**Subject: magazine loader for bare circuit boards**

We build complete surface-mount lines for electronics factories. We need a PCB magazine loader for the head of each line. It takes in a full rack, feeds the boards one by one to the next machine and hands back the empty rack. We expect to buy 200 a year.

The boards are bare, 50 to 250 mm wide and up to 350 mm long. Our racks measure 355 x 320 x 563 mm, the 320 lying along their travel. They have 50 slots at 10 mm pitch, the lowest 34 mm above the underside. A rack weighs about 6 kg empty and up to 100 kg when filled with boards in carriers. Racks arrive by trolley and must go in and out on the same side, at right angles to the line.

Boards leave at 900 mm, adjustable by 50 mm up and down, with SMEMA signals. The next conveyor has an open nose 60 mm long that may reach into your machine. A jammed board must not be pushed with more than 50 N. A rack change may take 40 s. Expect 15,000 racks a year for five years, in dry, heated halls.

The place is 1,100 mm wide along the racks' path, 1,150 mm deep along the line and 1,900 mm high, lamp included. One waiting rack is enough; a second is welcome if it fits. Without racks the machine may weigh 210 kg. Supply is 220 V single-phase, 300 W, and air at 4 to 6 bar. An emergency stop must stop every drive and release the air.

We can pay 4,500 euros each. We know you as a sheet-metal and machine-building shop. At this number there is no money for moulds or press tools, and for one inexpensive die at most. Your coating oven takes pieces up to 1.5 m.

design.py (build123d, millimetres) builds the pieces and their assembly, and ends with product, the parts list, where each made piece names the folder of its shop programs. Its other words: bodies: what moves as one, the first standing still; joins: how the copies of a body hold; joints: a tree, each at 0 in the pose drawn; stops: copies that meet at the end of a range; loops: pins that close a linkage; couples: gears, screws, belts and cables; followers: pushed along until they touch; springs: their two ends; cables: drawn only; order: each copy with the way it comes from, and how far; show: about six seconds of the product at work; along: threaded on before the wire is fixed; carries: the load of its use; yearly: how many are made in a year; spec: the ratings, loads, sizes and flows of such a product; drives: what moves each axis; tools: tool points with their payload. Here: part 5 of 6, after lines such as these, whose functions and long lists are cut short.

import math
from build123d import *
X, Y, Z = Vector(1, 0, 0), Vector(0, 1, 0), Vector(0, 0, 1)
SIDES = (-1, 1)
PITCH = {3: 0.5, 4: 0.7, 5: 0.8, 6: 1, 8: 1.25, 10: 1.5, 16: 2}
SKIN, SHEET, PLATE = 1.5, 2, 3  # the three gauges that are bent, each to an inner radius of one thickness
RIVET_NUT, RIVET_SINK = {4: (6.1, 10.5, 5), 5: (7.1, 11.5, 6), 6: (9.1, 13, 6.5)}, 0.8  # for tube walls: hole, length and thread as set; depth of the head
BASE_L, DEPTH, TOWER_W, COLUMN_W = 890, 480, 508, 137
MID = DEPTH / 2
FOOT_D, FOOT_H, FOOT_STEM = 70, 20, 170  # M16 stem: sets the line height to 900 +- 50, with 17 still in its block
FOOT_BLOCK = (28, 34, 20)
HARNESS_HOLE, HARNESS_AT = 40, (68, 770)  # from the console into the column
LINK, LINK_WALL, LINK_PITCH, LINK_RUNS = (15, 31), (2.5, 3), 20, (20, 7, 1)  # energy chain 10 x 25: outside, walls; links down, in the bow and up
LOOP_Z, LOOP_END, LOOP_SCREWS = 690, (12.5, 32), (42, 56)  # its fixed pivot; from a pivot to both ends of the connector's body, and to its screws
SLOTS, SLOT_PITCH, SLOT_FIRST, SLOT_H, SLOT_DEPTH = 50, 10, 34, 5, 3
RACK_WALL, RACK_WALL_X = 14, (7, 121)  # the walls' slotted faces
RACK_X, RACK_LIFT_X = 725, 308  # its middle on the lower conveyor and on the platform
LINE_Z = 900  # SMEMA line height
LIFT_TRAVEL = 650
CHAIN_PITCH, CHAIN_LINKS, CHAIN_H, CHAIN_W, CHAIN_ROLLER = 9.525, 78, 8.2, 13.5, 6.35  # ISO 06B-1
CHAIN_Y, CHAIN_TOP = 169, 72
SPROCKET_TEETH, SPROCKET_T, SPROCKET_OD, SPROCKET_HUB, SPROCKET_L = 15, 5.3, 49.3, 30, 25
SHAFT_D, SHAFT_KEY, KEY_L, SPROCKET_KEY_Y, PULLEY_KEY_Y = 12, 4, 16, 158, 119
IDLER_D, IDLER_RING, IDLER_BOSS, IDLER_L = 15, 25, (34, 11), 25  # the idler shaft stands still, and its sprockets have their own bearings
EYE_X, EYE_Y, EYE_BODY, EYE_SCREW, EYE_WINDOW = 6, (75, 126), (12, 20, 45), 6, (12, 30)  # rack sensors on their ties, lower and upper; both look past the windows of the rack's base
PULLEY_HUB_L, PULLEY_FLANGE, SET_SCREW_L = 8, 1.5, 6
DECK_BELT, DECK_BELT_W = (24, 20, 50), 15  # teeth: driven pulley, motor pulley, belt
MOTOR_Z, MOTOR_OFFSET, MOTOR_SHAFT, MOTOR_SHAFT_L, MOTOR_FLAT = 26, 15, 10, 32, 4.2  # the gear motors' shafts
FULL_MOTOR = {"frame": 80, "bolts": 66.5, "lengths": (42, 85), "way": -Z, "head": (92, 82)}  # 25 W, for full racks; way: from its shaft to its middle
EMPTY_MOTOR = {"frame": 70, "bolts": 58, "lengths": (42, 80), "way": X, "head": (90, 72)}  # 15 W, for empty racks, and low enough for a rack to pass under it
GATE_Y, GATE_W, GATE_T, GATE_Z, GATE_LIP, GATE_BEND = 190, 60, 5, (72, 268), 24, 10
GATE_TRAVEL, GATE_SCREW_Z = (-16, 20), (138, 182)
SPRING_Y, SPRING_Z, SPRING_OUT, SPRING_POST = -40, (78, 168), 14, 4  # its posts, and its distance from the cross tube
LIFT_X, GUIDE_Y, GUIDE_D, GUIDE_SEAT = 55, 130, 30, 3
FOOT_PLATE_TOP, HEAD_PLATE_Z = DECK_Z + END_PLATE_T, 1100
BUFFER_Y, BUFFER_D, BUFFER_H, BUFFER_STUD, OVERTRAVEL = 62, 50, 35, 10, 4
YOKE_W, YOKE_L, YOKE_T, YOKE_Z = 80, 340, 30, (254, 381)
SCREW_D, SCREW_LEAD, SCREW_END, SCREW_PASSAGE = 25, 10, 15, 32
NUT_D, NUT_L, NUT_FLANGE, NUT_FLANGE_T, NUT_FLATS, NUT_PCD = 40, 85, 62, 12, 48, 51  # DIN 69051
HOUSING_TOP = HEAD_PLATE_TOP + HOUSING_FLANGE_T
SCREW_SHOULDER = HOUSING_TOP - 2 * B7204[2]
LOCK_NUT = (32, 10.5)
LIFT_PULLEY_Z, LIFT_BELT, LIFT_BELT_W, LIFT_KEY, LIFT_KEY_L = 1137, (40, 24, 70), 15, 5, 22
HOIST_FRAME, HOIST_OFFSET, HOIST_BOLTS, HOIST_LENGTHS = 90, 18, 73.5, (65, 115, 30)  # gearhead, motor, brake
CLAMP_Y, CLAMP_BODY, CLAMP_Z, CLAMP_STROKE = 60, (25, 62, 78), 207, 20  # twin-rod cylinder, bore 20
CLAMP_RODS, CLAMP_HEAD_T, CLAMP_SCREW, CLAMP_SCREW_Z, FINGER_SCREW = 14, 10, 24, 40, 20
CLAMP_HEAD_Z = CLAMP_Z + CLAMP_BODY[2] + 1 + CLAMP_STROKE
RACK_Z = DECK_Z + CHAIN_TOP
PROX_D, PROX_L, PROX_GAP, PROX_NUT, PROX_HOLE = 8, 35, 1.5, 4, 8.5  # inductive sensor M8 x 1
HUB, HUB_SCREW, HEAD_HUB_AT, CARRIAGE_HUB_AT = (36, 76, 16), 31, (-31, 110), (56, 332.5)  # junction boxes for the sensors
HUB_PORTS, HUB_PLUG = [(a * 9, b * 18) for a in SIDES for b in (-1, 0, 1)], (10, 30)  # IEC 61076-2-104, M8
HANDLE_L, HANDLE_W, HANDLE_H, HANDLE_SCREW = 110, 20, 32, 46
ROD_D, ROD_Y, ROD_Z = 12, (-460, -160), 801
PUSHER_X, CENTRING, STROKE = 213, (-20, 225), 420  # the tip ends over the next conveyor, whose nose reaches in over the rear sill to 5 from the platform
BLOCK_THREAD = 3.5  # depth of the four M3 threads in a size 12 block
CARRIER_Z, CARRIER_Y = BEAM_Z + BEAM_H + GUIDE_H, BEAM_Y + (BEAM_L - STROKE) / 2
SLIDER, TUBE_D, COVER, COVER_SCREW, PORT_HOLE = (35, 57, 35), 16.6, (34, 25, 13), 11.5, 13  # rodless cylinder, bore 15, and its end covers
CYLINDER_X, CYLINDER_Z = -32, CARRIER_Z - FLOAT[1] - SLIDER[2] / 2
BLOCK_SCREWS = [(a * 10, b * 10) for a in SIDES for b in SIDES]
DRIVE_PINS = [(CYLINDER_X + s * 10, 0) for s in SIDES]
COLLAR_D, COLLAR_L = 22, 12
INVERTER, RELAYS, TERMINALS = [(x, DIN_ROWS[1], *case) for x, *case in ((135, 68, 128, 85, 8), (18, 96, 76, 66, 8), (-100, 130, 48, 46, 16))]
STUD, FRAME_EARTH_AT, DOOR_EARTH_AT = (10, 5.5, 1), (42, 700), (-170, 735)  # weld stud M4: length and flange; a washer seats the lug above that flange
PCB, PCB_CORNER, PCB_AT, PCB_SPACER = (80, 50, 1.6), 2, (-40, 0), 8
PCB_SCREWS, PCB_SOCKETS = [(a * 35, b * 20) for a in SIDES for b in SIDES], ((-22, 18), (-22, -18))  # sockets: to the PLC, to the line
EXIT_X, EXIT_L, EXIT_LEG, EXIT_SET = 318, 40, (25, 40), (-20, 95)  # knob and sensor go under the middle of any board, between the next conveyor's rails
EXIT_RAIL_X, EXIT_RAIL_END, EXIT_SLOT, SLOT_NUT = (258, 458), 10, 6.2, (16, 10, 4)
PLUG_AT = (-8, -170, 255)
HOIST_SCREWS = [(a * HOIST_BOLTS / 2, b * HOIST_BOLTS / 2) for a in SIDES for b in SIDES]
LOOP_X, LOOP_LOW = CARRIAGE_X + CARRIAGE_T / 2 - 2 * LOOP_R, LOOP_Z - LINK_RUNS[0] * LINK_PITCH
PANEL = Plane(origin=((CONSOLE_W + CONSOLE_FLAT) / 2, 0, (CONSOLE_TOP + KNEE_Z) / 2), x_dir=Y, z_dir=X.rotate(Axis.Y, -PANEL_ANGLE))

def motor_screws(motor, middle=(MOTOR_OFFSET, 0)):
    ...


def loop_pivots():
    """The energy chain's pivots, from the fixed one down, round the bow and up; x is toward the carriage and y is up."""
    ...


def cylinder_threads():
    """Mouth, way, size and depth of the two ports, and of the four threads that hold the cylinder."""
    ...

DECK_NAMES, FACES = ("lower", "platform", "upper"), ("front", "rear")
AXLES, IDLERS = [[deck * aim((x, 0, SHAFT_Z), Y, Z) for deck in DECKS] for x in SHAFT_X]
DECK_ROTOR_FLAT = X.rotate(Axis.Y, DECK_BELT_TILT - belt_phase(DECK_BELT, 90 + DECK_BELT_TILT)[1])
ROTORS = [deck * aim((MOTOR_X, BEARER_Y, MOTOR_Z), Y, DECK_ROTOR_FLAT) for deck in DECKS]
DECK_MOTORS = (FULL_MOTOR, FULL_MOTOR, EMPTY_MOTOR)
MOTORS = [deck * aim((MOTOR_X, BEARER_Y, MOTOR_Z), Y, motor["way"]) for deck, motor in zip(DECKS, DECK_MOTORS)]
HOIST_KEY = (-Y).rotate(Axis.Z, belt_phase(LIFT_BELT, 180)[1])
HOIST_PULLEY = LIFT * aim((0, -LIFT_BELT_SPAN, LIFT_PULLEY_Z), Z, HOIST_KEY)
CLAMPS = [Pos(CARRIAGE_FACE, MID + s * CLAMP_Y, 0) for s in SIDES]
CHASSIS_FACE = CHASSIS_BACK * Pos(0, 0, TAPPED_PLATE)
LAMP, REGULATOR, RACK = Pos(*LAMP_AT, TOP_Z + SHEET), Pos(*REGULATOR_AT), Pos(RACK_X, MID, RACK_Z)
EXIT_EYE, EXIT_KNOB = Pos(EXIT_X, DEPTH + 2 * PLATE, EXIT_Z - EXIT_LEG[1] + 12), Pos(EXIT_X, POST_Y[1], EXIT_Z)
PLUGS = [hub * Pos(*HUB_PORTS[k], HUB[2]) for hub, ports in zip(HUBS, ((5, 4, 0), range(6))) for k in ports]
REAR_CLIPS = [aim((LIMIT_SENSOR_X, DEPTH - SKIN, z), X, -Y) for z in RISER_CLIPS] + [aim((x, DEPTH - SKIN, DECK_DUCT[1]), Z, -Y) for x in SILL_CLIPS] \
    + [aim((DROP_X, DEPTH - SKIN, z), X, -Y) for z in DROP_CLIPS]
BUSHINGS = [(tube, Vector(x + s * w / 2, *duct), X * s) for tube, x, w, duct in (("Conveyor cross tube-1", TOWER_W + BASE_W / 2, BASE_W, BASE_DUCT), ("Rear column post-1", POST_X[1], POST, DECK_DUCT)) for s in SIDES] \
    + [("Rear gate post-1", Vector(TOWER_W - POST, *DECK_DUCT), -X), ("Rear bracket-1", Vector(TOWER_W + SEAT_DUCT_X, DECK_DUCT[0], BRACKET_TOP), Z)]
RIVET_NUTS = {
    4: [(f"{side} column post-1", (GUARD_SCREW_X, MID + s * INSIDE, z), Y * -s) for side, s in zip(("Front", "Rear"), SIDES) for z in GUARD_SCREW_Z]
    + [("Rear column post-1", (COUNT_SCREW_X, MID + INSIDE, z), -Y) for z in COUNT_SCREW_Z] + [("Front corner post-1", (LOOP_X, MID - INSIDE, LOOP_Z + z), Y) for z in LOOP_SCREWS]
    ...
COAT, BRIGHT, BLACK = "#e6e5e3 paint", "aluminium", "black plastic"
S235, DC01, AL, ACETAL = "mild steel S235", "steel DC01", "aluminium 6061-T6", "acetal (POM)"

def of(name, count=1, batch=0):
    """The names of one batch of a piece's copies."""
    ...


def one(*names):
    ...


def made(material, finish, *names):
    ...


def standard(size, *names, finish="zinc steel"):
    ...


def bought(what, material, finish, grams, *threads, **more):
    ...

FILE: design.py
def thread(male, d, start, way, length, pitch=None):
    return {"male": male, "d": d, "pitch": pitch or PITCH[d], "from": list(start), "to": list(Vector(start) + way * length)}


def hub_thread(bore, z, hub):
    return thread(False, 5, (hub / 2, 0, z), -X, (hub - bore) / 2)


def pulley(teeth, width, bore, grams):
    return bought(f"timing pulley HTD 5M, {teeth} teeth, {width} mm belt, bore {bore}", AL, BRIGHT, grams, hub_thread(bore, PULLEY_HUB_L / 2, bore + 15))


def conveyor_motor(what, motor, grams):
    return bought(what, "aluminium", "dark grey paint", grams, *[thread(False, 5, (x, y, 0), -Z, 14) for x, y in motor_screws(motor)])


def rivet_nut(size, grams):
    hole, length, tapped = RIVET_NUT[size]
    return bought(f"countersunk blind rivet nut M{size}, grip 1.5 to 4", "steel", "zinc steel", grams, thread(False, size, (0, 0, tapped - length), -Z, tapped), set=True)


DECK_MOTOR = "reversible gear motor 220 V 25 W with thermal protector, 80 mm frame, 30:1, 42 rpm, 4.2 N m"
UPPER_MOTOR = "reversible gear motor 220 V 15 W with thermal protector, 70 mm frame, 30:1, 42 rpm, 2.5 N m"
HOIST = "three-phase gear motor 220 V 120 W with thermal protector and 1 N m power-off brake, 90 mm frame, 3:1, 450 rpm, 2.1 N m"
BALL_SCREW = "ball screw and nut 25 x 10, thread 882 long, 29 kN"
TWIN_ROD = "twin-rod air cylinder 20 x 20, pulls 188 N at 4 bar"
RODLESS = f"magnetically coupled rodless air cylinder 15 x {STROKE}, 70 N at 4 bar"
PROFILE_RAIL = "profile rail and carriage miniature 12, long, 470 long, 3.72 kN"
IDLER = "idler sprocket 06B-1, 15 teeth, on a sealed ball bearing with locking hub, bore 15"
ENERGY_CHAIN = f"energy chain 10 x 25, bend radius 45, {sum(LINK_RUNS)} links of {LINK_PITCH}, with side connectors and strain relief"
PROX = bought("inductive proximity sensor M8, 24 V, flush, 2 mm on all metals", "brass", "chrome", 14, thread(True, PROX_D, (0, 0, 0), -Z, PROX_L, 1))
CLIP = bought("self-adhesive cable clip", "PA6", "white plastic", 1)
SIGNAL_LAMP, AIR_UNIT = "three-colour signal lamp 24 V 3 W with buzzer, on a folding foot", "air filter-regulator G1/4 with gauge and bracket, 10 bar"
SWITCH, SCREEN_UNIT, MAGAZINE = "latching push switch 22 mm, 250 V 10 A", "touch screen 4.3 inch, 24 V 5 W", "magazine rack 355 x 320 x 563, 50 slots"
BARREL, PIPE_THREAD = thread(True, 22, (0, 0, -2), -Z, 14, 1.5), thread(True, 13.16, (0, 0, 0), -Z, 9.2, 1.337)

PIECES = {
    **made(S235, COAT, "Column end tube", "Conveyor end tube", "Base side tube", "Lift cross tube", "Conveyor cross tube", "Foot block", "Outrigger", "Outrigger strap", "Outrigger end", "Front corner post", "Rear corner post",
           "Front column post", "Rear column post", "Front gate post", "Rear gate post", "Top beam", "Top tie", "Front sill", "Rear sill", "Shelf",
           "Front bracket", "Rear bracket", "Left cheek", "Right cheek", "Ear plate"),
    **made(DC01, COAT, "Front wall", "Rear wall", "Roof", "Service cover", "Exit slide", "Centre plate", "Tray", "Hood", "Hood front", "Lid ledge", "Console shell", "Console front",
           "Console back", "Console door", "Inner cover", "Belt guard", "Top guard", "Top guard end"),
    **made(S235, "zinc steel", "Tie", "Foot plate", "Head plate", "Motor plate", "Bearing cap", "Flag", "Limit rail", "Electrical plate", "Carriage plate", "Exit rail", "Idler shaft"),
    **made("structural steel S355", "zinc steel", "Rack stop"),
    **made(DC01, "blackened steel", "Count bar"),
    **made(DC01, "zinc steel", "Shim"),
    **made("stainless steel 304", "stainless steel", "End lip"),
    **made("steel C45", "blackened steel", "Conveyor shaft", "Bearing housing"),
    **made("hardened shaft steel", "chrome", "Guide shaft", "Cross rod"),
    **made("aluminium 6063-T6", BRIGHT, "Front rail", "Rear rail"),
    **made(AL, BRIGHT, "Motor bearer", "Upper motor bearer", "Pillar", "Lower yoke", "Upper yoke", "Chain bed", "Arm", "Back stop", "Slide block", "Cylinder plate", "Push bar"),
    **made(AL, "black anodised aluminium", "Pusher beam", "Pusher carrier"),
    **made("spring steel", "bright steel", "Stop spring"),
    **made("HDPE", "white plastic", "Wear strip"),
    **made(ACETAL, BLACK, "Clamp finger", "Pusher tip"),
    **made("acrylic", "clear", "Lid", "End guard"),
    **made("FR4", "green plastic", "Interface board"),

    **standard("ISO4762 M3x5", "Count sensor screw"),
    **standard("ISO4762 M3x10", "Profile rail screw", "Guide block screw"),
    **standard("ISO4762 M3x12", "Tip screw", "Exit sensor screw", "End sensor screw"),
    **standard("ISO4762 M3x25", "Valve screw", "Wall screw"),
    **standard("ISO4762 M4x10", "Regulator screw", "Sensor hub screw"),
    **standard("ISO4762 M4x16", "Push bar screw", "Screen clip screw"),
    **standard("ISO4762 M4x16", "Cylinder plate screw", "Cylinder screw", finish="blackened steel"),
    **standard("ISO4762 M4x25", "Beam screw"),
    **standard("ISO4762 M4x30", "Pinch screw", finish="blackened steel"),
    **standard("ISO4762 M4x35", "Clamp screw"),
    **standard("ISO4762 M5x12", "Cheek screw"),
    **standard("ISO4762 M5x16", "End guard screw", "Finger screw"),
    **standard("ISO4762 M5x30", "Limit rail screw"),
    **standard("ISO4762 M5x40", "Back stop screw"),
    **standard("ISO4762 M5x50", "Bed screw"),
    **standard("ISO4762 M6x10", "Console screw"),
    **standard("ISO4762 M6x12", "Upper tie screw"),
    **standard("ISO4762 M6x16", "Platform tie screw", "Bracket screw", "Tray screw", "Bush screw", "Lift motor screw"),
    **standard("ISO4762 M6x20", "Lower tie screw", "Stop screw"),
    **standard("ISO4762 M6x20", "Idler screw", finish="blackened steel"),
    **standard("ISO4762 M6x25", "Head plate screw", "Ball nut screw", "Housing screw"),
    **standard("ISO4762 M6x30", "Foot plate screw", "Ear screw"),
    **standard("ISO4762 M6x70", "Pillar screw"),
    **standard("ISO7380 M3x6", "Board screw"),
    **standard("ISO7380 M4x6", "Door screw", "DIN rail screw", "Capacitor screw"),
    **standard("ISO7380 M4x8", "Hood screw", "Lip screw", "Electrical plate screw", "Earth screw", "Lamp screw", "P-clip screw"),
    **standard("ISO7380 M4x10", "Flag screw"),
    **standard("ISO7380 M4x12", "Inner cover screw", "Count bar screw", "Energy chain screw"),
    **standard("ISO7380 M4x16", "Centre plate screw"),
    **standard("ISO7380 M5x12", "Roof screw", "Top guard screw", "Service cover screw", "Handle screw"),
    **standard("ISO7380 M5x20", "Conveyor motor screw"),
    **standard("ISO7380 M5x30", "Exit rail screw", finish="blackened steel"),
    **standard("ISO7380 M6x16", "Rod screw"),
    **standard("ISO10642 M3x10", "Rack sensor screw"),
    **standard("ISO10642 M4x12", "Strip screw"),
    **standard("ISO10642 M5x16", "Rail screw", "Bearer screw"),
    **standard("ISO10642 M8x35", "Yoke screw", "Arm screw"),
    **standard("ISO10642 M10x30", "Guide shaft screw"),
    **standard("ISO4026 M5x6", "Sprocket set screw", "Idler set screw", "Pulley set screw", "Motor set screw", "Lift set screw", "Collar set screw", finish="blackened steel"),
    **standard("ISO4032 M4", "Lip nut", "Regulator nut", "Earth nut"),
    **standard("ISO4032 M5", "Cheek nut"),
    **standard("ISO7089 M6", "Stud washer", "Idler washer"),
    **standard("ISO4035 M8x1", "Limit sensor nut", "Pusher sensor nut"),
    **standard("ISO4035 M16", "Foot nut"),
    **standard("CLINCH M3", "Wall nut"),
    **standard("CLINCH M4", "Door nut", "Hood nut", "Lamp nut"),
    **standard("CLINCH M6", "Bracket nut", "Console nut"),
    **standard("STUD M6x12", "Rod stud"),
    **standard("STANDOFF M3x8", "Valve standoff", finish=COAT),
    **standard("STANDOFF M4x10", "Standoff", finish=COAT),
    **standard("GLAND M16", "Gland", finish=BLACK),
    **standard("BEARING 6000", "Shaft bearing inner ring", finish="steel"),
    **standard("BEARING 6000", "Shaft bearing outer ring", finish="blackened steel"),
    **standard("BEARING 6003", "Floating bearing inner ring", "Floating bearing outer ring", finish="steel"),

    "M4 rivet nut": rivet_nut(4, 1.2), "M5 rivet nut": rivet_nut(5, 1.7), "M6 rivet nut": rivet_nut(6, 3.4),
    "Foot": bought(f"levelling foot M16 x {FOOT_STEM}, pad {FOOT_D}", "steel", "zinc steel", 635, thread(True, 16, (0, 0, FOOT_H + FOOT_STEM), -Z, FOOT_STEM - 20)),
    "Sprocket": bought("sprocket 06B-1, 15 teeth, bore 12, keyway 4", "steel C45", "blackened steel", 145, hub_thread(SHAFT_D, SPROCKET_L / 2, SPROCKET_HUB)),
    "Idler sprocket": bought(IDLER, "steel C45", "blackened steel", 70),
    "Idler hub": bought(IDLER, "bearing steel", "steel", 60, hub_thread(IDLER_D, SPROCKET_L / 2, IDLER_RING)),
    "Stop sleeve": bought("steel spacer 6.4 x 10 x 5.5", "steel", "zinc steel", 2),
    "Stop washer": bought("large washer ISO 7093 M6", "steel", "zinc steel", 3),
    "Short spring post": bought("headed spring post M4 x 16", "steel", "zinc steel", 3, thread(True, SPRING_POST, (0, 0, 0), -Z, GATE_T)),
    "Long spring post": bought("headed spring post M4 x 21", "steel", "zinc steel", 4, thread(True, SPRING_POST, (0, 0, 0), -Z, 12)),
    "Rail spacer": bought("aluminium spacer 5.3 x 10 x 12", AL, BRIGHT, 2),
    "Sprocket key": bought("parallel key DIN 6885 A 4 x 4 x 16", "steel C45", "steel", 2),
    "Pulley key": bought("parallel key DIN 6885 A 4 x 4 x 16", "steel C45", "steel", 2),
    "Lift key": bought("parallel key DIN 6885 A 5 x 5 x 22", "steel C45", "steel", 4),
    "Chain": bought(f"roller chain 06B-1, simplex, {CHAIN_LINKS} pitches", "steel", "blackened steel", 304),
    "Shaft pulley": pulley(DECK_BELT[0], DECK_BELT_W, SHAFT_D, 60),
    "Motor pulley": pulley(DECK_BELT[1], DECK_BELT_W, MOTOR_SHAFT, 43),
    "Screw pulley": pulley(LIFT_BELT[0], LIFT_BELT_W, SCREW_END, 160),
    "Lift motor pulley": pulley(LIFT_BELT[1], LIFT_BELT_W, SCREW_END, 56),
    "Conveyor belt": bought("timing belt round-tooth 5 mm, 15 wide, endless, 250 long, 50 teeth", "rubber", "black rubber", 13, flexible=True),
    "Lift belt": bought("timing belt round-tooth 5 mm, 15 wide, endless, 350 long, 70 teeth", "rubber", "black rubber", 18, flexible=True),
    "Conveyor motor": conveyor_motor(DECK_MOTOR, FULL_MOTOR, 2100),
    "Conveyor motor shaft": bought(DECK_MOTOR, "steel", "steel", 34),
    "Upper conveyor motor": conveyor_motor(UPPER_MOTOR, EMPTY_MOTOR, 1600),
    "Upper conveyor motor shaft": bought(UPPER_MOTOR, "steel", "steel", 34),
    "Lift motor": bought(HOIST, "aluminium", "dark grey paint", 5300, *[thread(False, 6, (HOIST_OFFSET + x, y, 0), -Z, 14) for x, y in HOIST_SCREWS]),
    "Lift motor shaft": bought(HOIST, "steel", "steel", 85),
    "Ball screw": bought(BALL_SCREW, "bearing steel", "bright steel", 3300, thread(True, SCREW_D, (0, 0, FOOT_PLATE_TOP), Z, SCREW_SHOULDER - FOOT_PLATE_TOP, SCREW_LEAD), thread(True, 20, (0, 0, LIFT_PULLEY_Z), -Z, 15, 1)),
    "Ball nut": bought(BALL_SCREW, "bearing steel", "grey steel", 572, thread(False, SCREW_D, (0, 0, -NUT_FLANGE_T), Z, NUT_L, SCREW_LEAD)),
    "Fixed bearing inner ring": bought("angular contact ball bearing 7204 B, sealed", "bearing steel", "steel", 35),
    "Fixed bearing outer ring": bought("angular contact ball bearing 7204 B, sealed", "bearing steel", "steel", 75),
    "Lock nut": bought("self-locking bearing nut M20 x 1", "steel", "blackened steel", 28, thread(False, 20, (0, 0, 0), Z, LOCK_NUT[1], 1)),
    "Circlip": bought("shaft circlip DIN 471 17 x 1", "spring steel", "blackened steel", 1, flexible=True),
    "Ball bush": bought("linear ball bush 30 x 45 x 64, flanged, with wipers, 1570 N", "bearing steel", "ground steel", 470),
    "Slide bush": bought("linear ball bush 12 x 21 x 30, standard, 410 N", "bearing steel", "ground steel", 32),
    "Buffer": bought("rubber buffer 50 x 35, 55 Shore A, stud M10", "rubber", "black rubber", 120, thread(True, BUFFER_STUD, (0, 0, 0), -Z, 12)),
    "Clamp cylinder": bought(TWIN_ROD, "aluminium", BRIGHT, 290),
    "Clamp rods": bought(TWIN_ROD, "steel", "chrome", 110, *[thread(False, 5, (CLAMP_BODY[0] / 2, s * FINGER_SCREW, CLAMP_HEAD_T), -Z, CLAMP_HEAD_T) for s in SIDES]),
    "Valve": bought("solenoid air valve 5/2, M5, 24 V 2.5 W, with fittings and silencers", "aluminium", BRIGHT, 130),
    "Dump valve": bought("soft-start and dump valve 3/2, normally closed, 24 V 2.5 W, with fittings and silencer", "aluminium", BRIGHT, 130),
    "Pusher regulator": bought("miniature air regulator locked at 2.5 bar, sealed, relieving, 6 mm tubes", "PBT", BLACK, 45),
    "Pusher cylinder": bought(RODLESS, "stainless steel 304", "stainless steel", 220, *[thread(False, size, mouth, way, depth) for mouth, way, size, depth in cylinder_threads()]),
    "Drive pin": bought("shoulder screw 5 x 10, M4", "alloy steel", "blackened steel", 4, thread(True, 4, (0, 0, 0), -Z, 7)),
    "Pusher slider": bought(RODLESS, "aluminium", "dark grey paint", 210, *[thread(False, 4, (x - CYLINDER_X, y, SLIDER[2] / 2), -Z, 9) for x, y in DRIVE_PINS]),
    "Throttle": bought("push-in elbow with exhaust throttle, M5, 4 mm tube", "PBT", BLACK, 8, thread(True, 5, (0, 0, 0), -Z, 3.5)),
    "Air inlet": bought("push-in elbow G1/4, 8 mm tube", "PBT", BLACK, 22, PIPE_THREAD),
    "Air outlet": bought("push-in elbow G1/4, 6 mm tube", "PBT", BLACK, 26, PIPE_THREAD),
    "Profile rail": bought(PROFILE_RAIL, "bearing steel", "ground steel", 305),
    "Guide block": bought(PROFILE_RAIL, "bearing steel", "ground steel", 54, *[thread(False, 3, (x, y, 0), -Z, BLOCK_THREAD) for x, y in BLOCK_SCREWS]),
    "Clamp knob": bought("star knob 25, stud M6 x 35", "PA6", BLACK, 15, thread(True, 6, (0, 0, 0), -Z, 35)),
    "Exit knob": bought("waisted knob 25, stud M5 x 16", "PA6", BLACK, 15, thread(True, 5, (0, 0, 0), -Z, 16)),
    "Slot nut": bought("slot nut M5, for a slot of 6", "steel", "zinc steel", 5, thread(False, 5, (0, 0, 2), -Z, SLOT_NUT[2] + 2)),
    "Handle": bought("bridge handle 110, M5", "PA6", BLACK, 35, *[thread(False, 5, (0, s * HANDLE_SCREW, 0), Z, 12) for s in SIDES]),
    "Stop collar": bought("shaft collar DIN 705 A 12", "steel", "blackened steel", 24, hub_thread(ROD_D, COLLAR_L / 2, COLLAR_D)),
    "Cable clip": CLIP, "Harness clip": CLIP,
    "P-clip": bought("nylon P-clip 6 mm, 10 wide, M4, black", "PA6", BLACK, 0.6),
    "Limit sensor": PROX, "Rack home sensor": PROX, "Pusher sensor": {**PROX, "finish": "blackened steel"},
    "End sensor": bought("inductive proximity sensor, flat, 24 V, 2.5 mm", "PBT", BLACK, 8),
    "Count sensor": bought("fork light barrier 24 V, gap 7", "PBT", BLACK, 12),
    "Rack sensor": bought("diffuse photoelectric sensor 24 V", "PBT", "#a8841c plastic", 25, *[thread(False, 3, (0, s * EYE_SCREW, 0), Z, 7) for s in SIDES]),
    "Exit sensor": bought("diffuse photoelectric sensor 24 V, miniature", "PBT", BLACK, 12),
    "Lid switch": bought("self-adhesive reed switch 24 V", "ABS", "grey plastic", 5),
    "Lid magnet": bought("self-adhesive switching magnet", "ABS", "grey plastic", 8),
    "DIN rail": bought("top-hat rail 35 x 7.5, 380 long", "steel", "zinc steel", 125),
    "Breaker": bought("earth-leakage circuit breaker, 2 poles, 230 V 6 A, 30 mA", "PA6", "white plastic", 190),
    "Main contactor": bought("contactor 9 A, coil 24 V", "PA6", "grey plastic", 360),
    "Power supply": bought("power supply 230 V to 24 V 60 W, rail mounting", "PC", "dark grey plastic", 190),
    "PLC": bought("PLC 24 V, 24 inputs, 16 relay outputs", "ABS", "dark grey plastic", 550),
    "Inverter": bought("frequency inverter 0.2 kW, 220 V single-phase to three-phase 1.4 A, with brake relay and braking resistor, rail mounting", "ABS", "dark grey plastic", 700),
    "Relays": bought("relay module, 6 channels 250 V 5 A, coils 24 V", "PA6", "blue plastic", 240),
    "Terminals": bought("rail terminal block, 16 multi-level poles with earth terminals", "PA6", "grey plastic", 200),
    "Conveyor capacitor": bought("motor capacitor 2 uF 450 V", "PBT", BLACK, 28),
    "Upper conveyor capacitor": bought("motor capacitor 1.5 uF 450 V", "PBT", BLACK, 25),
    "Board spacer": bought("hexagon standoff M3 x 8, male and female", "brass", "brass", 2, thread(True, 3, (0, 0, 0), -Z, 6), thread(False, 3, (0, 0, PCB_SPACER), -Z, 6)),
    "Switch collar": bought("legend collar 60 for 22 mm switch, green", "PVC", "#1c7a3c plastic", 4),
    "Stop button collar": bought("legend collar 60 for 22 mm switch, yellow", "PVC", "#f2b90f plastic", 4),
    "Power switch": bought(SWITCH, "zinc", "chrome", 35, BARREL),
    "Power switch cap": bought(SWITCH, "PA6", BLACK, 3),
    "Stop button": bought("emergency stop button 22 mm, 40 mm head, twist release", "PA6", "#d0202a plastic", 35, BARREL),
    "Contact block": bought("ring nut with contact block, 2 poles, 250 V 10 A", "PA6", BLACK, 35, thread(False, 22, (0, 0, 0), Z, 15, 1.5)),
    "Touch screen": bought(SCREEN_UNIT, "ABS", "#2c2c2e plastic", 220),
    "Touch screen glass": bought(SCREEN_UNIT, "glass", "#6c6e70 plastic", 20),
    "Gland nut": bought("gland lock nut M16 x 1.5", "PA6", BLACK, 2, thread(False, 16, (0, 0, 0), Z, 5, 1.5)),
    "Earth stud": bought("weld stud M4 x 10, ISO 13918 PT, steel 4.8, copper plated", S235, "copper plated steel", 0.9, thread(True, 4, (0, 0, STUD[0]), -Z, STUD[0] - 2)),
    "Earth lug": bought("earth ring lug M4, tinned", "copper, tinned", "tin", 1),
    "Earth lock washer": bought("spring lock washer M4, DIN 127 B", "spring steel", "zinc steel", 0.2),
    "Harness grommet": bought("rubber grommet 40", "rubber", "black rubber", 5),
    "Wide grommet": bought("rubber grommet 28", "rubber", "black rubber", 3),
    "Grommet": bought("rubber grommet 14", "rubber", "black rubber", 1),
    "Blanking cap": bought("blanking cap 17", "PE", "#e6e5e3 plastic", 1, flexible=True),
    "Cable bushing": bought("snap bushing 16, for a wall of 3", "PA6", BLACK, 0.5, flexible=True),
    "Bracket bushing": bought("snap bushing 16, for a wall of 6", "PA6", BLACK, 0.7, flexible=True),
    "Energy chain": bought(ENERGY_CHAIN, "PA6", BLACK, 130),
    "Energy chain end": bought(ENERGY_CHAIN, "PA6", BLACK, 8),
    "Sensor hub": bought("junction box for six sensors, M8 sockets, 24 V", "PBT", BLACK, 55, *[thread(False, 8, (x, y, HUB[2]), -Z, 7, 1) for x, y in HUB_PORTS]),
    "Sensor plug": bought("moulded plug M8, 3 poles, keyed", "PVC", BLACK, 4, thread(True, 8, (0, 0, 0), -Z, 5, 1)),
    "Screen clip": bought("panel clip M4", "steel", "zinc steel", 4, thread(False, 4, (5, 0, 0), Z, 5)),
    "Hole plug": bought("rubber hole plug 14", "rubber", "black rubber", 1),
    "Mains plug": bought("moulded mains plug 250 V 10 A, earthed", "PVC", BLACK, 40),
    "Line plug": bought("round plug, 14 poles, SMEMA", "PA6", BLACK, 20),
    "Lamp foot": bought(SIGNAL_LAMP, "ABS", "white plastic", 70),
    "Lamp pole": bought(SIGNAL_LAMP, "aluminium", "chrome", 10),
    "Lamp body": bought(SIGNAL_LAMP, "ABS", "#dedee0 plastic", 90),
    "Lamp lens": bought(SIGNAL_LAMP, "PC", "#b4b6c4 plastic", 25),
    "Regulator": bought(AIR_UNIT, "aluminium", "black paint", 210, thread(False, 28, (0, 0, -24), Z, 7, 1.5), *[thread(False, 13.16, (s * 20, 0, 0), X * -s, 11, 1.337) for s in SIDES]),
    "Regulator ring": bought(AIR_UNIT, "PA6", "#8c1420 plastic", 4),
    "Regulator dial": bought(AIR_UNIT, "aluminium", "white paint", 3),
    "Regulator needle": bought(AIR_UNIT, "aluminium", "black paint", 0.1),
    "Regulator bowl": bought(AIR_UNIT, "PC", "clear", 15, thread(True, 28, (0, 0, -18), -Z, 6, 1.5)),
    "Regulator bracket": bought(AIR_UNIT, "steel", "zinc steel", 45),
    "Rack plate": bought(MAGAZINE, "steel", "zinc steel", 1000, prop=True),
    "Rack post": bought(MAGAZINE, "aluminium", BRIGHT, 150, prop=True),
    "Rack slide": bought(MAGAZINE, "steel", "blackened steel", 60, prop=True),
    "Rack wall": bought(MAGAZINE, "PS", "#141414 plastic", 1100, prop=True),
    "Rack wall frame": bought(MAGAZINE, "aluminium", "grey steel", 350, prop=True),
}
PIECES["Foot block"]["threads"] = [thread(False, 16, (0, 0, 0), Z, FOOT_BLOCK[2])]

# ---------------------------------------------------------------- what moves as one
RACK_COPIES = of("Rack plate", 2) + of("Rack post", 4) + of("Rack slide", 4) + of("Rack wall", 2) + of("Rack wall frame", 2)


def axle_copies(j):
    return of("Conveyor shaft", 1, j) + [c for name in ("Shaft bearing inner ring", "Sprocket", "Sprocket key", "Sprocket set screw") for c in of(name, 2, j)]


PLATFORM = [c for name, count in (("Front rail", 1), ("Rear rail", 1), ("Tie", 2), ("Rail screw", 4), ("Chain bed", 2), ("Bed screw", 6), ("Wear strip", 2), ("Strip screw", 4),
                                  ("Shaft bearing outer ring", 2), ("Idler shaft", 1), ("Idler hub", 2), ("Idler set screw", 2), ("Idler washer", 2), ("Idler screw", 2),
                                  ("Chain", 2), ("Motor bearer", 1), ("Bearer screw", 2), ("Conveyor motor", 1), ("Conveyor motor screw", 4),
                                  ("Conveyor belt", 1), ("Centre plate", 1), ("Centre plate screw", 4)) for c in of(name, count, 1)] + of("Platform tie screw", 4)
MOTOR_SETS = [[f"{name}-{k}" for name in names] for names, k in ((("Motor bearer", "Conveyor motor", "Conveyor motor shaft"), 1), (("Motor bearer", "Conveyor motor", "Conveyor motor shaft"), 2),
                                                                (("Upper motor bearer", "Upper conveyor motor", "Upper conveyor motor shaft"), 1))]
BODIES = {
    "frame": one("Column end tube"),
    "carriage": PLATFORM + one("Ball nut", "Lower yoke", "Upper yoke", "Carriage plate", "Back stop", "Valve", "Flag", "Count sensor", "Rack home sensor", "Sensor hub") + of("Ball nut screw", 6) + of("Ball bush", 4)
    + of("Bush screw", 16) + of("Yoke screw", 8) + of("Arm", 2) + of("Arm screw", 4) + of("Clamp cylinder", 2) + of("Clamp screw", 4) + of("Back stop screw", 2) + of("Valve screw", 2)
    + of("Flag screw", 2) + of("Count sensor screw", 2) + of("Sensor hub screw", 2) + of("Sensor plug", 3) + one("Energy chain end") + of("Energy chain screw", 2, 1),
    "lift screw": one("Ball screw", "Floating bearing inner ring", "Circlip", "Lock nut", "Screw pulley", "Lift key", "Lift set screw") + of("Fixed bearing inner ring", 2),
    "lift rotor": one("Lift motor shaft", "Lift motor pulley") + ["Lift key-2", "Lift set screw-2"],
    **{f"{deck} drive": axle_copies(i) + of("Shaft pulley", 1, i) + of("Pulley key", 1, i) + of("Pulley set screw", 1, i) for i, deck in enumerate(DECK_NAMES)},
    **{f"{deck} {side} idler": of("Idler sprocket", 1, 2 * i + k) for i, deck in enumerate(DECK_NAMES) for k, side in enumerate(FACES)},
    **{f"{deck} rotor": MOTOR_SETS[i][2:] + of("Motor pulley", 1, i) + of("Motor set screw", 1, i) for i, deck in enumerate(DECK_NAMES)},
    **{f"{side} finger": of("Clamp rods", 1, i) + of("Clamp finger", 1, i) + of("Finger screw", 2, i) for i, side in enumerate(FACES)},
    "pusher unit": one("Pusher beam", "Pusher cylinder", "Profile rail", "Pusher sensor", "End sensor") + of("Beam screw", 4) + of("Cylinder plate screw", 4) + of("Cylinder screw", 4) + of("Profile rail screw", 5)
    + of("Cable clip", 3) + [c for name in ("Slide block", "Slide bush", "Pinch screw", "Clamp knob", "Cylinder plate", "Throttle", "Pusher sensor nut", "End sensor screw") for c in of(name, 2)],
    "slider": one("Pusher slider") + of("Drive pin", 2),
    "push bar": one("Guide block", "Pusher carrier", "Push bar", "Pusher tip", "Tip screw") + of("Guide block screw", 4) + of("Push bar screw", 2),
    "exit slide": one("Exit slide", "Exit sensor", "Exit knob", "Slot nut") + of("Exit sensor screw", 2),
    "rack stop": one("Rack stop", "Short spring post"),
    "rack": RACK_COPIES,
    "plug": one("Mains plug"),
}

# The frame is MIG welded in a fixture, and the walls are stitch welded to it. Hood, top guard and console are TIG welded at their ends, the lid's ledge is spot welded.
# Threads and earth studs are masked for coating. Set screws and all screws on moving parts are locked with compound, which no join names
WALLS, END_TUBES = one("Front wall", "Rear wall"), one("Column end tube", "Conveyor end tube")
POSTS = [one(f"{side} corner post", f"{side} column post", f"{side} gate post") for side in ("Front", "Rear")]
WELDS = [(a, b) for a in of("Base side tube", 2) for b in END_TUBES + one("Lift cross tube", "Conveyor cross tube")] + [(c, END_TUBES[k // 2]) for k, c in enumerate(of("Foot block", 4))]
for k, (corner, column, gate) in enumerate(POSTS):
    side_tube, beam, shelf = f"Base side tube-{k + 1}", f"Top beam-{k + 1}", f"Shelf-{k + 1}"
    WELDS += [(corner, END_TUBES[0]), (column, side_tube), (gate, side_tube), (corner, beam), (column, beam), (gate, beam), ("Top tie-1", beam), (shelf, corner), (shelf, column)]
    sills = (of("Front sill", 2), one("Rear sill"))[k]
    WELDS += [(sill, post) for sill in sills for post in (column, gate)] + [(WALLS[k], c) for c in (corner, column, gate, side_tube, beam, *sills)]
WELDS += [("Hood front-1", "Hood-1"), ("Lid ledge-1", "Hood-1"), ("Console front-1", "Console shell-1"), ("Console back-1", "Console shell-1"), ("Belt guard-1", "Inner cover-1"), ("Top guard end-1", "Top guard-1")]
WELDS += zip(of("Earth stud", 2), one("Front wall", "Console door"))
for k, outrigger in enumerate(of("Outrigger", 2)):
    WELDS += [(outrigger, "Front wall-1"), (f"Outrigger strap-{k + 1}", outrigger), (f"Outrigger strap-{k + 1}", "Base side tube-1"),
              (f"Outrigger end-{k + 1}", outrigger), (f"Foot block-{k + 5}", outrigger)]
RIVETED = [(f"M{size} rivet nut-{k + 1}", tube, way) for size, nuts in RIVET_NUTS.items() for k, (tube, point, way) in enumerate(nuts)]
CLINCHED = {"Console shell-1": of("Door nut", 4) + of("Standoff", 4), "Front wall-1": of("Console nut", 4) + of("Wall nut", 4), "Roof-1": of("Lamp nut", 4), "Tray-1": of("Valve standoff", 2),
            "Front bracket-1": of("Bracket nut", 2, 0), "Rear bracket-1": of("Bracket nut", 2, 1), "Left cheek-1": of("Rod stud", 2), "Hood-1": of("Hood nut", 2, 0), "Right cheek-1": of("Hood nut", 2, 1)}
DIN_UNITS = [one("Breaker", "Main contactor", "Power supply", "PLC"), one("Inverter", "Relays", "Terminals")]
REAR_CLIP_COPIES = of("Harness clip", 7 + len(REAR_CLIPS))[7:]
JOINS = [[a, b, "weld"] for a, b in WELDS] + [
    *[[f"Shaft bearing inner ring-{k + 1}", f"Conveyor shaft-{k // 2 + 1}", "press"] for k in range(6)],
    *[[bush, slide, "clamp"] for bush, slide in zip(of("Slide bush", 2), of("Slide block", 2))],
    *[[c, "Ball screw-1", "press"] for c in one("Floating bearing inner ring") + of("Fixed bearing inner ring", 2)],
    ["Circlip-1", "Ball screw-1", "snap"],
    *[[nut, tube, "crimp"] for nut, tube, way in RIVETED],
    *[[c, sheet, "press"] for sheet, copies in CLINCHED.items() for c in copies],
    *[[c, f"DIN rail-{k + 1}", "snap"] for k, row in enumerate(DIN_UNITS) for c in row],
    *[[f"Cable bushing-{k + 1}", tube, "snap"] for k, (tube, point, way) in enumerate(BUSHINGS)], ["Bracket bushing-1", "Rear gate post-1", "snap"],
    *[[c, sheet, "snap"] for c, sheet in zip(of("Wide grommet", 3), one("Tray", "Tray", "Roof"))],
    *[[c, "Pusher beam-1", "glue"] for c in of("Cable clip", 3)], *[[c, "Front wall-1", "glue"] for c in of("Harness clip", 6)], ["Harness clip-7", "Tray-1", "glue"],
    *[[c, "Rear wall-1", "glue"] for c in REAR_CLIP_COPIES],
    ["Regulator dial-1", "Regulator-1", "press"], ["Regulator needle-1", "Regulator dial-1", "press"],  # as its maker closes the gauge
    ["Lid-1", "Lid ledge-1", "rests"], ["Lid switch-1", "Lid ledge-1", "glue"], ["Lid magnet-1", "Lid-1", "glue"],
    ["Harness grommet-1", "Front wall-1", "snap"], ["Grommet-1", "Front wall-1", "snap"], ["Grommet-2", "Rear wall-1", "snap"], ["Grommet-3", "Console shell-1", "snap"],
    ["Hole plug-1", "Front wall-1", "snap"], *[[c, tube, "snap"] for c, tube in zip(of("Blanking cap", 4), one("Conveyor end tube", "Conveyor end tube") + of("Outrigger", 2))],
]

RACK_IN, ON_BOARD = RACK_LIFT_X - RACK_X, RACK_LIFT_X + sum(RACK_WALL_X) / 2 - PUSHER_X
FIRST_SLOT = LINE_Z - RACK_Z - SLOT_FIRST - (SLOTS - 1) * SLOT_PITCH
LIFT_ENDS = (-OVERTRAVEL, LIFT_TRAVEL + OVERTRAVEL)
JOINTS = [
    {"name": "lift", "type": "slide", "on": "frame", "moves": "carriage", "at": [LIFT_X, MID, YOKE_Z[0]], "axis": Z, "range": LIFT_ENDS, "after": {"rack": RACK_IN}},
    {"name": "lift screw", "type": "hinge", "on": "frame", "moves": "lift screw", "at": [LIFT_X, MID, HOUSING_TOP], "axis": Z},
    {"name": "lift rotor", "type": "hinge", "on": "frame", "moves": "lift rotor", "at": HOIST_PULLEY.position, "axis": Z},
    *[{"name": f"{deck} {joint}", "type": "hinge", "on": "carriage" if deck == "platform" else "frame", "moves": f"{deck} {body}", "at": place.position, "axis": Y} for i, deck in enumerate(DECK_NAMES)
      for joint, body, place in (("conveyor", "drive", AXLES[i]), ("rotor", "rotor", ROTORS[i]), *[(f"{side} idler", f"{side} idler", IDLERS[i] * Pos(0, 0, s * CHAIN_Y)) for side, s in zip(FACES, SIDES)])],
    *[{"name": f"{side} clamp", "type": "slide", "on": "carriage", "moves": f"{side} finger", "at": (clamp * Pos(CLAMP_BODY[0] / 2, 0, CLAMP_HEAD_Z)).position, "axis": -Z, "range": [0, CLAMP_STROKE]}
      for side, clamp in zip(FACES, CLAMPS)],
    {"name": "centring", "type": "slide", "on": "frame", "moves": "pusher unit", "at": [PUSHER_X, ROD_Y[0], ROD_Z], "axis": X, "range": CENTRING, "holds_by": ["Slide block-1", "Cross rod-1"]},
    {"name": "pusher", "type": "slide", "on": "pusher unit", "moves": "slider", "at": [PUSHER_X + CYLINDER_X, CARRIER_Y, CYLINDER_Z], "axis": Y, "range": [0, STROKE]},
    {"name": "push bar", "type": "slide", "on": "pusher unit", "moves": "push bar", "at": [PUSHER_X, CARRIER_Y, CARRIER_Z], "axis": Y, "range": [0, STROKE]},
    {"name": "exit slide", "type": "slide", "on": "frame", "moves": "exit slide", "at": EXIT_KNOB.position, "axis": X, "range": EXIT_SET, "holds_by": ["Exit slide-1", "Exit rail-1"]},
    {"name": "rack stop", "type": "slide", "on": "frame", "moves": "rack stop", "at": [TOWER_W - GATE_T / 2, GATE_Y, sum(GATE_SCREW_Z) / 2], "axis": Z, "range": GATE_TRAVEL},
    {"name": "rack", "type": "slide", "on": "carriage", "moves": "rack", "at": RACK.position, "axis": X, "range": [RACK_IN, 0], "lifts_off": True},
    {"name": "plug", "type": "ball", "on": "frame", "moves": "plug", "at": Vector(PLUG_AT) + Z * 60, "axis": Z, "slack": True},  # it hangs on its cord
]
COUPLES = [
    {"follows": "lift screw", "drive": "lift", "ratio": -360 / SCREW_LEAD, "between": ["Ball screw-1", "Ball nut-1"], "unit": True},
    {"follows": "lift rotor", "drive": "lift screw", "between": ["Lift motor pulley-1", "Screw pulley-1"], "belt": "Lift belt-1"},
    *[{"follows": f"{deck} rotor", "drive": f"{deck} conveyor", "between": [f"Motor pulley-{i + 1}", f"Shaft pulley-{i + 1}"], "belt": f"Conveyor belt-{i + 1}"} for i, deck in enumerate(DECK_NAMES)],
    *[{"follows": f"{deck} {side} idler", "drive": f"{deck} conveyor", "between": [f"Idler sprocket-{2 * i + k}", f"Sprocket-{2 * i + k}"], "belt": f"Chain-{2 * i + k}"}
      for i, deck in enumerate(DECK_NAMES) for k, side in enumerate(FACES, 1)],
]
# Lift: 2.1 N m x 40/24 x 0.96 on a lead of 10 at 0.9 gives 1900 N; 450 rpm x 24/40 gives 45 mm/s. The screw doesn't lock itself: the brake holds it.
#   The inverter creeps the last millimetres at 4.5 mm/s. From a final limit at full speed the lift runs on 8, to 10 past the level; steel would meet at 15.
# Conveyors: 4.2 or 2.5 N m x 24/20 x 0.96, at 35 rpm or 83 mm/s. A rack of 100 kg drags 150 N on the wear strips, and the chains pull 210 N.
# Cylinders: peak is area x pressure, and rated leaves room for seals and throttles. The clamps get 4 bar. The pusher's own regulator is locked at 2.5 bar: a jam gets 44 N.
DRIVES = [
    {"joint": "lift", "by": one("Lift motor", "Lift motor shaft"), "rated": 1900, "peak": 2400, "speed": 45, "brake": True},
    *[{"joint": f"{deck} conveyor", "by": motor[1:], "rated": rated, "peak": peak, "speed": 210} for deck, motor, (rated, peak) in zip(DECK_NAMES, MOTOR_SETS, ((4.8, 5.7), (4.8, 5.7), (2.9, 3.4)))],
    *[{"joint": f"{side} clamp", "by": of("Clamp cylinder", 1, i) + of("Clamp rods", 1, i), "rated": 170, "peak": 188, "speed": 60} for i, side in enumerate(FACES)],
    {"joint": "pusher", "by": one("Pusher cylinder", "Pusher slider"), "rated": 19, "peak": 44, "speed": 250},
]

# ---------------------------------------------------------------- order of assembly
def put(copies, way=None, travel=80):
    """One step: the copies come from that side, or along a path of several moves."""
    step = {"put": [copies] if isinstance(copies, str) else copies}
    if isinstance(way, list):
        return {**step, "path": way}
    return {**step, "from": way, "travel": travel} if way else step


def group(name, *steps):
    return {"group": name, "steps": list(steps)}


def wound(copies):
    """Belts go over the free ends of their shafts, and chains are closed by a connecting link."""
    return {"put": copies, "in_place": "wound"}


def bearing(name, k):
    return [f"{name} bearing {part} ring-{k}" for part in ("inner", "outer")]


def axle_groups(i):
    deck, ends = DECK_NAMES[i], list(zip((2 * i + 1, 2 * i + 2), SIDES))
    drive = [step for k, s in ends for step in (put(f"Sprocket-{k}", Y * s, 60), put(f"Sprocket set screw-{k}", Z, 20), put(bearing("Shaft", k), Y * s, 20))]
    idler = [step for k, s in ends for step in (put([f"Idler hub-{k}", f"Idler sprocket-{k}"], Y * s, 60), put(f"Idler set screw-{k}", Z, 20))]
    return [group(f"{deck} axle", put(of("Conveyor shaft", 1, i)), put(of("Pulley key", 1, i), Z, 20), put(of("Shaft pulley", 1, i), Y, 100), put(of("Pulley set screw", 1, i), Z, 20),
                  put(of("Sprocket key", 2, i), Z, 20), *drive), group(f"{deck} idler", put(of("Idler shaft", 1, i)), *idler)]


def rail_groups(i, k):
    name, j, way = f"{DECK_NAMES[i]} {FACES[k]}", 2 * i + k, Y * -SIDES[k]
    return [group(f"{name} strip", put(of("Chain bed", 1, j)), put(of("Wear strip", 1, j), Z), put(of("Strip screw", 2, j), Z)),
            group(f"{name} rail", put(of(f"{FACES[k].title()} rail", 1, i)), put(f"@{name} strip", way), put(of("Bed screw", 3, j), way))]


def idler_screw(k, way):
    return [put(f"Idler washer-{k}", way, 20), put(f"Idler screw-{k}", way, 30)]


def conveyor_groups(i):
    deck, eye = DECK_NAMES[i], {0: 0, 2: 1}.get(i)
    sensor = [] if eye is None else [put(of("Rack sensor", 1, eye), Z), put(of("Rack sensor screw", 2, eye), -Z)]
    clip = [put("P-clip-4", Y, 20), put("P-clip screw-4", Y, 20)] if deck == "upper" else []
    bed = group(f"{deck} bed", put(MOTOR_SETS[i][0]), put(MOTOR_SETS[i][1:], -Y), put(of("Conveyor motor screw", 4, i), Y),
                put(of("Motor pulley", 1, i), Y), put(of("Motor set screw", 1, i), DECK_ROTOR_FLAT, 20), put(of("Tie", 2, i), -Z), put(of("Bearer screw", 2, i), -Z), *sensor, *clip)
    return [*axle_groups(i), *rail_groups(i, 0), *rail_groups(i, 1), bed,
            group(f"{deck} conveyor", put(f"@{deck} front rail"), put(f"@{deck} axle", Y), put(f"@{deck} idler", Y), *idler_screw(2 * i + 1, -Y), put(f"@{deck} bed", -Z, 100), put(of("Rail screw", 2, 2 * i), -Z),
                  wound(of("Conveyor belt", 1, i)), wound(of("Chain", 2, i)), put(f"@{deck} rear rail", Y), put(of("Rail screw", 2, 2 * i + 1), -Z), *idler_screw(2 * i + 2, Y))]


def fit_conveyor(i, way, travel, plate):
    return [put(f"@{DECK_NAMES[i]} conveyor", way, travel), put(of(f"{DECK_NAMES[i].title()} tie screw", 4), Z, 100), put(plate, Z, 60), put(of("Centre plate screw", 4, i), Z)]


def clinched(name, way, *more):
    """A sheet with its self-clinching nuts."""
    return group(name.lower(), put(f"{name}-1"), put(CLINCHED[f"{name}-1"], way, 10), *more)


def earthed(k, way):
    lug = [f"Earth lug-{k + 1}", f"Earth lock washer-{k + 1}"]
    return [put(c, way, 20) for c in ([f"Stud washer-{k}", *lug, f"Earth nut-{k}"] if k else [*lug, "Earth screw-1"])]


WELDMENT = [
    put("Column end tube-1"), put(of("Foot block", 1, 0), -Y), put(of("Foot block", 1, 1), Y), put(of("Base side tube", 2), X), put(one("Lift cross tube", "Conveyor cross tube"), Z, 100),
    put("Conveyor end tube-1", X), put(of("Foot block", 1, 2), -Y), put(of("Foot block", 1, 3), Y), put(POSTS[0] + POSTS[1], Z), put(of("Front sill", 2), -Y), put("Rear sill-1", Y),
    put(of("Shelf", 2), -X, 150), put(of("Top beam", 2), Z), put("Top tie-1", Z), *[put(nut, way, 20) for nut, tube, way in RIVETED],
    clinched("Front wall", Y, put("Earth stud-1", Y, 10)), put("@front wall", -Y), put("Rear wall-1", Y),
    put(of("Outrigger", 2), -Y), put(of("Outrigger strap", 2), -Z), put(of("Foot block", 6)[4:], -Y), put(of("Outrigger end", 2), -Y),
    *[put(f"Cable bushing-{k + 1}", way, 20) for k, (tube, point, way) in enumerate(BUSHINGS[:-1])], *[put(c, Y, 60) for c in of("Harness clip", 6)], put(REAR_CLIP_COPIES, -Y, 60), *earthed(1, Y),
    *[step for k in range(6) for step in (group(f"foot {k + 1}", put(of("Foot", 1, k)), put(of("Foot nut", 1, k), Z)), put(f"@foot {k + 1}", -Z))], put(of("Blanking cap", 4), Z, 20),
]
RACK_STOP = [
    group("rack stop", put("Rack stop-1"), put("Short spring post-1", -X, 20)),
    *[put(c, -X) for c in ("Long spring post-1", "@rack stop", *[of(name, 2) for name in ("Stop sleeve", "Stop washer", "Stop screw")])], put("Stop spring-1", -Y, 40),
]
LIFT_UNIT = [
    *conveyor_groups(1),
    group("lower yoke", put("Lower yoke-1"), put(of("Ball bush", 2, 0), Z), put(of("Bush screw", 8, 0), Z), put(one("Ball screw", "Ball nut"), -Z, 950), put(of("Ball nut screw", 6), -Z),
          put(bearing("Floating", 1), -Z), put("Circlip-1", -Z, 10)),
    group("upper yoke", put("Upper yoke-1"), put(of("Ball bush", 2, 1), -Z), put(of("Bush screw", 8, 1), -Z)),
    group("carriage plate", put("Carriage plate-1"), put(of("Arm", 2), X), put(of("Arm screw", 4), -X), put("Sensor hub-1", -X), put(of("Sensor hub screw", 2, 0), -X)),
    *[group(f"clamp {k + 1}", put(of("Clamp cylinder", 1, k) + of("Clamp rods", 1, k)), put(of("Clamp finger", 1, k), Z), put(of("Finger screw", 2, k), Z)) for k in range(2)],
    group("back stop", put("Back stop-1"), put("Rack home sensor-1", X)),
    group("lift motor", put("Motor plate-1"), put(one("Lift motor", "Lift motor shaft"), Z), put(of("Lift motor screw", 4), -Z), put("Lift key-2", HOIST_KEY, 10), put("Lift motor pulley-1", -Z), put("Lift set screw-2", HOIST_KEY, 20)),
    group("lift", put("Foot plate-1"), put(of("Buffer", 2, 0), Z), put(of("Guide shaft", 2), Z), put(of("Guide shaft screw", 2, 0), -Z), put("@lower yoke", Z, 920), put("@upper yoke", Z, 820),
          put("@carriage plate", X), put(of("Yoke screw", 8), X), put("@clamp 1", X), put("@clamp 2", X), put(of("Clamp screw", 4), X), put("@back stop", X), put(of("Back stop screw", 2), X),
          put("Valve-1", X), put(of("Valve screw", 2, 0), X), put("Head plate-1", Z), put(of("Buffer", 2, 1), -Z, 20), put(of("Guide shaft screw", 2, 1), Z), put("Bearing housing-1", Z),
          put(bearing("Fixed", 1), Z), put(bearing("Fixed", 2), Z), put("Lock nut-1", Z), put("Bearing cap-1", Z), put(of("Housing screw", 4), Z), put("Lift key-1", Y, 20), put("Screw pulley-1", Z),
          put("Lift set screw-1", Y, 20), put(of("Pillar", 4), Z), put("@lift motor", Z), put(of("Pillar screw", 4), Z, 100), wound(one("Lift belt")),
          put("Sensor hub-2", Z), put(of("Sensor hub screw", 2, 1), Z), *fit_conveyor(1, [X * 28, Z * 40, X * 400], 0, "Centre plate-2")),
    put(of("Shim", 2), Z, 20), put("@lift", [Z * 80, X * -600]), put(of("Foot plate screw", 4), Z, 35), put(of("Head plate screw", 4), Z, 30),
    group("flag", put("Flag-1"), put("Count sensor-1", Y), put(of("Count sensor screw", 2), Y)), put("@flag", [Z * 50, Y * -14, X * -120]), put(of("Flag screw", 2), -X),
    group("limit rail", put("Limit rail-1"), put(of("Limit sensor", 4), -Y), put(of("Limit sensor nut", 4, 0), -Y), put(of("Limit sensor nut", 4, 1), Y)),
    put("@limit rail", [Z * 70, Y * -20, X * -100]), put(of("Rail spacer", 2, 0), -X, 40), put(of("Limit rail screw", 2), -Y, 35),
    put(one("Energy chain", "Energy chain end"), -X, 130), put(of("Energy chain screw", 2, 0), Y, 20), put(of("Energy chain screw", 2, 1), -Y, 20),
    put(of("Sensor plug", 3), -X, 20), put(of("Sensor plug", 9)[3:], Z, 20),
    put("Count bar-1", [Y * -2, X * 100]), put(of("Count bar screw", 3), -Y, 20),
]
CONVEYORS = [
    *conveyor_groups(0), *fit_conveyor(0, [X * 25, Z * 150], 0, "Centre plate-1"),
    clinched("Front bracket", -Z), clinched("Rear bracket", -Z, put(f"Cable bushing-{len(BUSHINGS)}", Z, 20), put(of("P-clip", 3), Z, 20), put(of("P-clip screw", 3), Z, 20)),
    put("@front bracket", X), put("@rear bracket", X), put(of("Bracket screw", 6), X), put("Bracket bushing-1", X, 20),
    group("end lip", put("Centre plate-3"), put("End lip-1", Z), put(of("Lip screw", 2), Z), put(of("Lip nut", 2), -Z)),
    *conveyor_groups(2), *fit_conveyor(2, Z, 150, "@end lip"),
]
PUSHER_BOX = [
    group("front plate", put("Cylinder plate-1"), put("Pusher sensor-1", -Y), put("Pusher sensor nut-1", -Y), put("Pusher sensor nut-2", Y)),
    group("carrier", put("Pusher beam-1"), put(of("Slide block", 2), -Z), put(of("Beam screw", 4), Z), put(of("Slide bush", 2), -X, 40), put(of("Pinch screw", 2) + of("Clamp knob", 2), -Y, 40),
          put(one("Profile rail", "Guide block"), Z), put(of("Profile rail screw", 5), Z), put("End sensor-1", X), put(of("End sensor screw", 2), X),
          put("@front plate", -Y), put(of("Cylinder plate screw", 2, 0), -Y), put("Cylinder plate-2", Y), put(of("Cylinder plate screw", 2, 1), Y),
          put(one("Pusher cylinder", "Pusher slider"), -X, 60), put(of("Cylinder screw", 2, 0), -Y), put(of("Cylinder screw", 2, 1), Y), put("Throttle-1", -Y), put("Throttle-2", Z),
          put("Pusher carrier-1", Z), put(of("Guide block screw", 4) + of("Drive pin", 2), Z), put("Push bar-1", Z), put(of("Push bar screw", 2), Z), put("Pusher tip-1", Y), put("Tip screw-1", Y),
          put(of("Cable clip", 3), X), put(of("Cross rod", 2), X, 400), put("Stop collar-1", -X), put("Stop collar-2", X), put(of("Collar set screw", 2), Z, 10)),
    clinched("Left cheek", -X), clinched("Right cheek", -X),
    clinched("Tray", Z, put(of("Wide grommet", 2), Z, 20), put("Harness clip-7", -Z), put("Valve-2", -Z), put(of("Valve screw", 2, 1), -Z), put("@left cheek", Z),
             put("@carrier", [X * 12, Z * 200]), put("@right cheek", X), put(of("Rod screw", 2), X), put("End guard-1", -Y),
             put(of("End guard screw", 2), [Z * 20, Y * -10, Z * 200]), put(of("Cheek screw", 4), Z, 200), put(of("Cheek nut", 6), -Z)),
    put("@tray", -Y), put(of("Tray screw", 2), [Y * -20, Z * -60]), put(of("Ear plate", 2), [Y * -10, Z * 100]), put(of("Ear screw", 2), [Y * -40, Z * 100]),
    clinched("Hood", -X, put("Lid ledge-1", -Z, 120), put("Hood front-1", -Y), put("Lid switch-1", -Z)), put("@hood", Z, 150), put(of("Hood screw", 2, 0), [X * 12, Z * 50, X * 110, Z * 100]), put(of("Hood screw", 2, 1), X),
    group("lid", put("Lid-1"), put("Handle-1", Z), put(of("Handle screw", 2), -Z), put("Lid magnet-1", -Z)), put("@lid", Z),
]
CONSOLE = [
    group("electrics", put("Electrical plate-1"), put(of("DIN rail", 2), -X), put(of("DIN rail screw", 4), -X), *earthed(0, -X),
          put(DIN_UNITS[0] + DIN_UNITS[1], -X), put(one("Upper conveyor capacitor") + of("Conveyor capacitor", 2), -X),
          put(of("Capacitor screw", 3), -X), put(of("Board spacer", 4), -X), put("Interface board-1", -X), put(of("Board screw", 4), -X)),
    group("console", put("Console shell-1"), put(of("Door nut", 4), X, 10), put(of("Standoff", 4), X), put("Console front-1", -Y), put("Console back-1", Y), put(one("Switch collar", "Stop button collar"), PANEL.z_dir),
          put(one("Power switch", "Power switch cap"), PANEL.z_dir), put("Stop button-1", PANEL.z_dir), put(of("Contact block", 2), [PANEL.z_dir * -16, X * -100]),
          put(one("Touch screen", "Touch screen glass"), PANEL.z_dir), *[put(f"Screen clip-{k + 1}", [Y * 5 * s, X * -100]) for k, s in enumerate(SIDES)],
          put(of("Screen clip screw", 2), [PANEL.z_dir * -20, X * -100]), put(of("Gland", 2), -Z), put(of("Gland nut", 2), [Z * 30, X * -130]), put("Grommet-3", -Z, 20)),
    put("@console", -X, 200), put(of("Console screw", 4), -Y, 20), put("Harness grommet-1", -Y, 20), put("@electrics", -X, 150), put(of("Electrical plate screw", 4), -X),
    group("door", put("Console door-1"), put("Earth stud-2", X, 10), *earthed(2, X)), put("@door", -X), put(of("Door screw", 4), -X), put(one("Mains plug", "Line plug"), -Z),
]
FITTINGS = [
    put("Grommet-1", -Y, 20), put("Grommet-2", Y, 20), put("Hole plug-1", -Y, 20),
    group("air unit", put(one("Regulator", "Regulator ring", "Regulator dial", "Regulator needle", "Regulator bowl", "Regulator bracket")), put("Air inlet-1", -X), put("Air outlet-1", X)),
    put("@air unit", -Y), put(of("Regulator screw", 2), -Y), put(of("Regulator nut", 2), Y, 20), put(one("Dump valve", "Pusher regulator"), -Y), put(of("Wall screw", 4), -Y),
    group("exit sensor", put("Exit slide-1"), put("Exit sensor-1", Y), put(of("Exit sensor screw", 2), Y), put("Exit rail-1", -Y), put("Slot nut-1", -Z, 20), put("Exit knob-1", Z)),
    put(of("Rail spacer", 2, 1), Z, 20), put("@exit sensor", Z), put(of("Exit rail screw", 2), Z),
    group("inner cover", put("Inner cover-1"), put("Belt guard-1", -X)), put("@inner cover", X, 100), put(of("Inner cover screw", 2, 0), Y, 20), put(of("Inner cover screw", 2, 1), -Y, 20),
    clinched("Roof", -Z, put("Wide grommet-3", Z, 20)), put("@roof", Z), put(of("Roof screw", 4), Z),
    group("top guard", put("Top guard-1"), put("Top guard end-1", -X)), put("@top guard", Z), put(of("Top guard screw", 4), Z),
    put(one("Lamp foot", "Lamp pole", "Lamp body", "Lamp lens"), Z), put(of("Lamp screw", 4), Z, 20), put("Service cover-1", -X), put(of("Service cover screw", 6), -X),
    put(RACK_COPIES, X, 400),
]


# ---------------------------------------------------------------- cables and air lines
POWER, SIGNAL, EARTH, HOSE = "black rubber", "grey plastic", "#8fb82a plastic", "black plastic"


def cable(d, finish, *route, hangs=False):
    """Laid along corner points, each rounded to 3.5 diameters or, if it hangs free, widely. A body's name says what the points after it ride on."""
    body, corners = "frame", []
    for item in route:
        if isinstance(item, str):
            body = item
        else:
            corners.append((body, Vector(item)))
    legs = [b - a for (_, a), (_, b) in zip(corners, corners[1:])]
    through = [[*corners[0], legs[0].normalized()]]
    for (body, corner), a, b in zip(corners[1:], legs, legs[1:]):
        reach = max(3.5 * d * math.tan(math.radians(a.get_angle(b)) / 2), hangs * min(a.length, b.length) / 2)
        for side, way in zip(SIDES, (a.normalized(), b.normalized())):
            if (corner + way * side * reach - through[-1][1]).dot(way) > 1:
                through.append([body, corner + way * side * reach, way])
    return {"d": d, "finish": finish, "through": through + [[*corners[-1], legs[-1].normalized()]]}


def link(d, finish, start, end):
    return cable(d, finish, *start, *end[::-1])


def at(place, x, y, z):
    return (place * Pos(x, y, z)).position


def pole(unit, k, side, lead):
    """Where a wire enters a rail unit from above or below, and the end of its straight lead."""
    x, y, width, height, depth, poles = unit
    return [at(CHASSIS_FACE, x + (k + 0.5) * width / poles - width / 2, y + side * (height / 2 + out), 0.7 * depth - 8) for out in (0, lead)]


def contact(control, side, lead):
    return [at(control, side * out, 0, -SKIN - 32) for out in (15, 15 + lead)]


def board_plug(k, lead):
    return [at(CHASSIS_FACE * Pos(*PCB_AT, PCB_SPACER + PCB[2]), *PCB_SOCKETS[k], z) for z in (0, lead)]


def harness(k, depth):
    """From the k-th field terminal through the grommet, to that depth in the column."""
    x, z = HARNESS_AT[0] + 9 * (k % 3 - 1), HARNESS_AT[1] + 9 * (1 - k // 3)
    terminal, lead = pole(TERMINALS, 9 - k, 1, 15)
    return [terminal, lead, (x, lead.Y, z), (x, depth, z)]


def loop(k, top):
    """The k-th cable of the energy chain, from that height above its fixed end."""
    y, down = LOOP_WAYS[k], LINK_RUNS[0]
    bow = [(LOOP_X + p.X, y, LOOP_Z + p.Y) for p in loop_pivots()[down:down + LINK_RUNS[1] + 1]]
    return [(LOOP_X, y, top), *bow, "carriage"]


def motor_lead(i):
    return [at(MOTORS[i], MOTOR_OFFSET, 10, -sum(DECK_MOTORS[i]["lengths"]) - out) for out in (50, 0)]


def plug_lead(k, lead):
    return [at(PLUGS[k], 0, 0, HUB_PLUG[1] + out) for out in (lead, 0)]
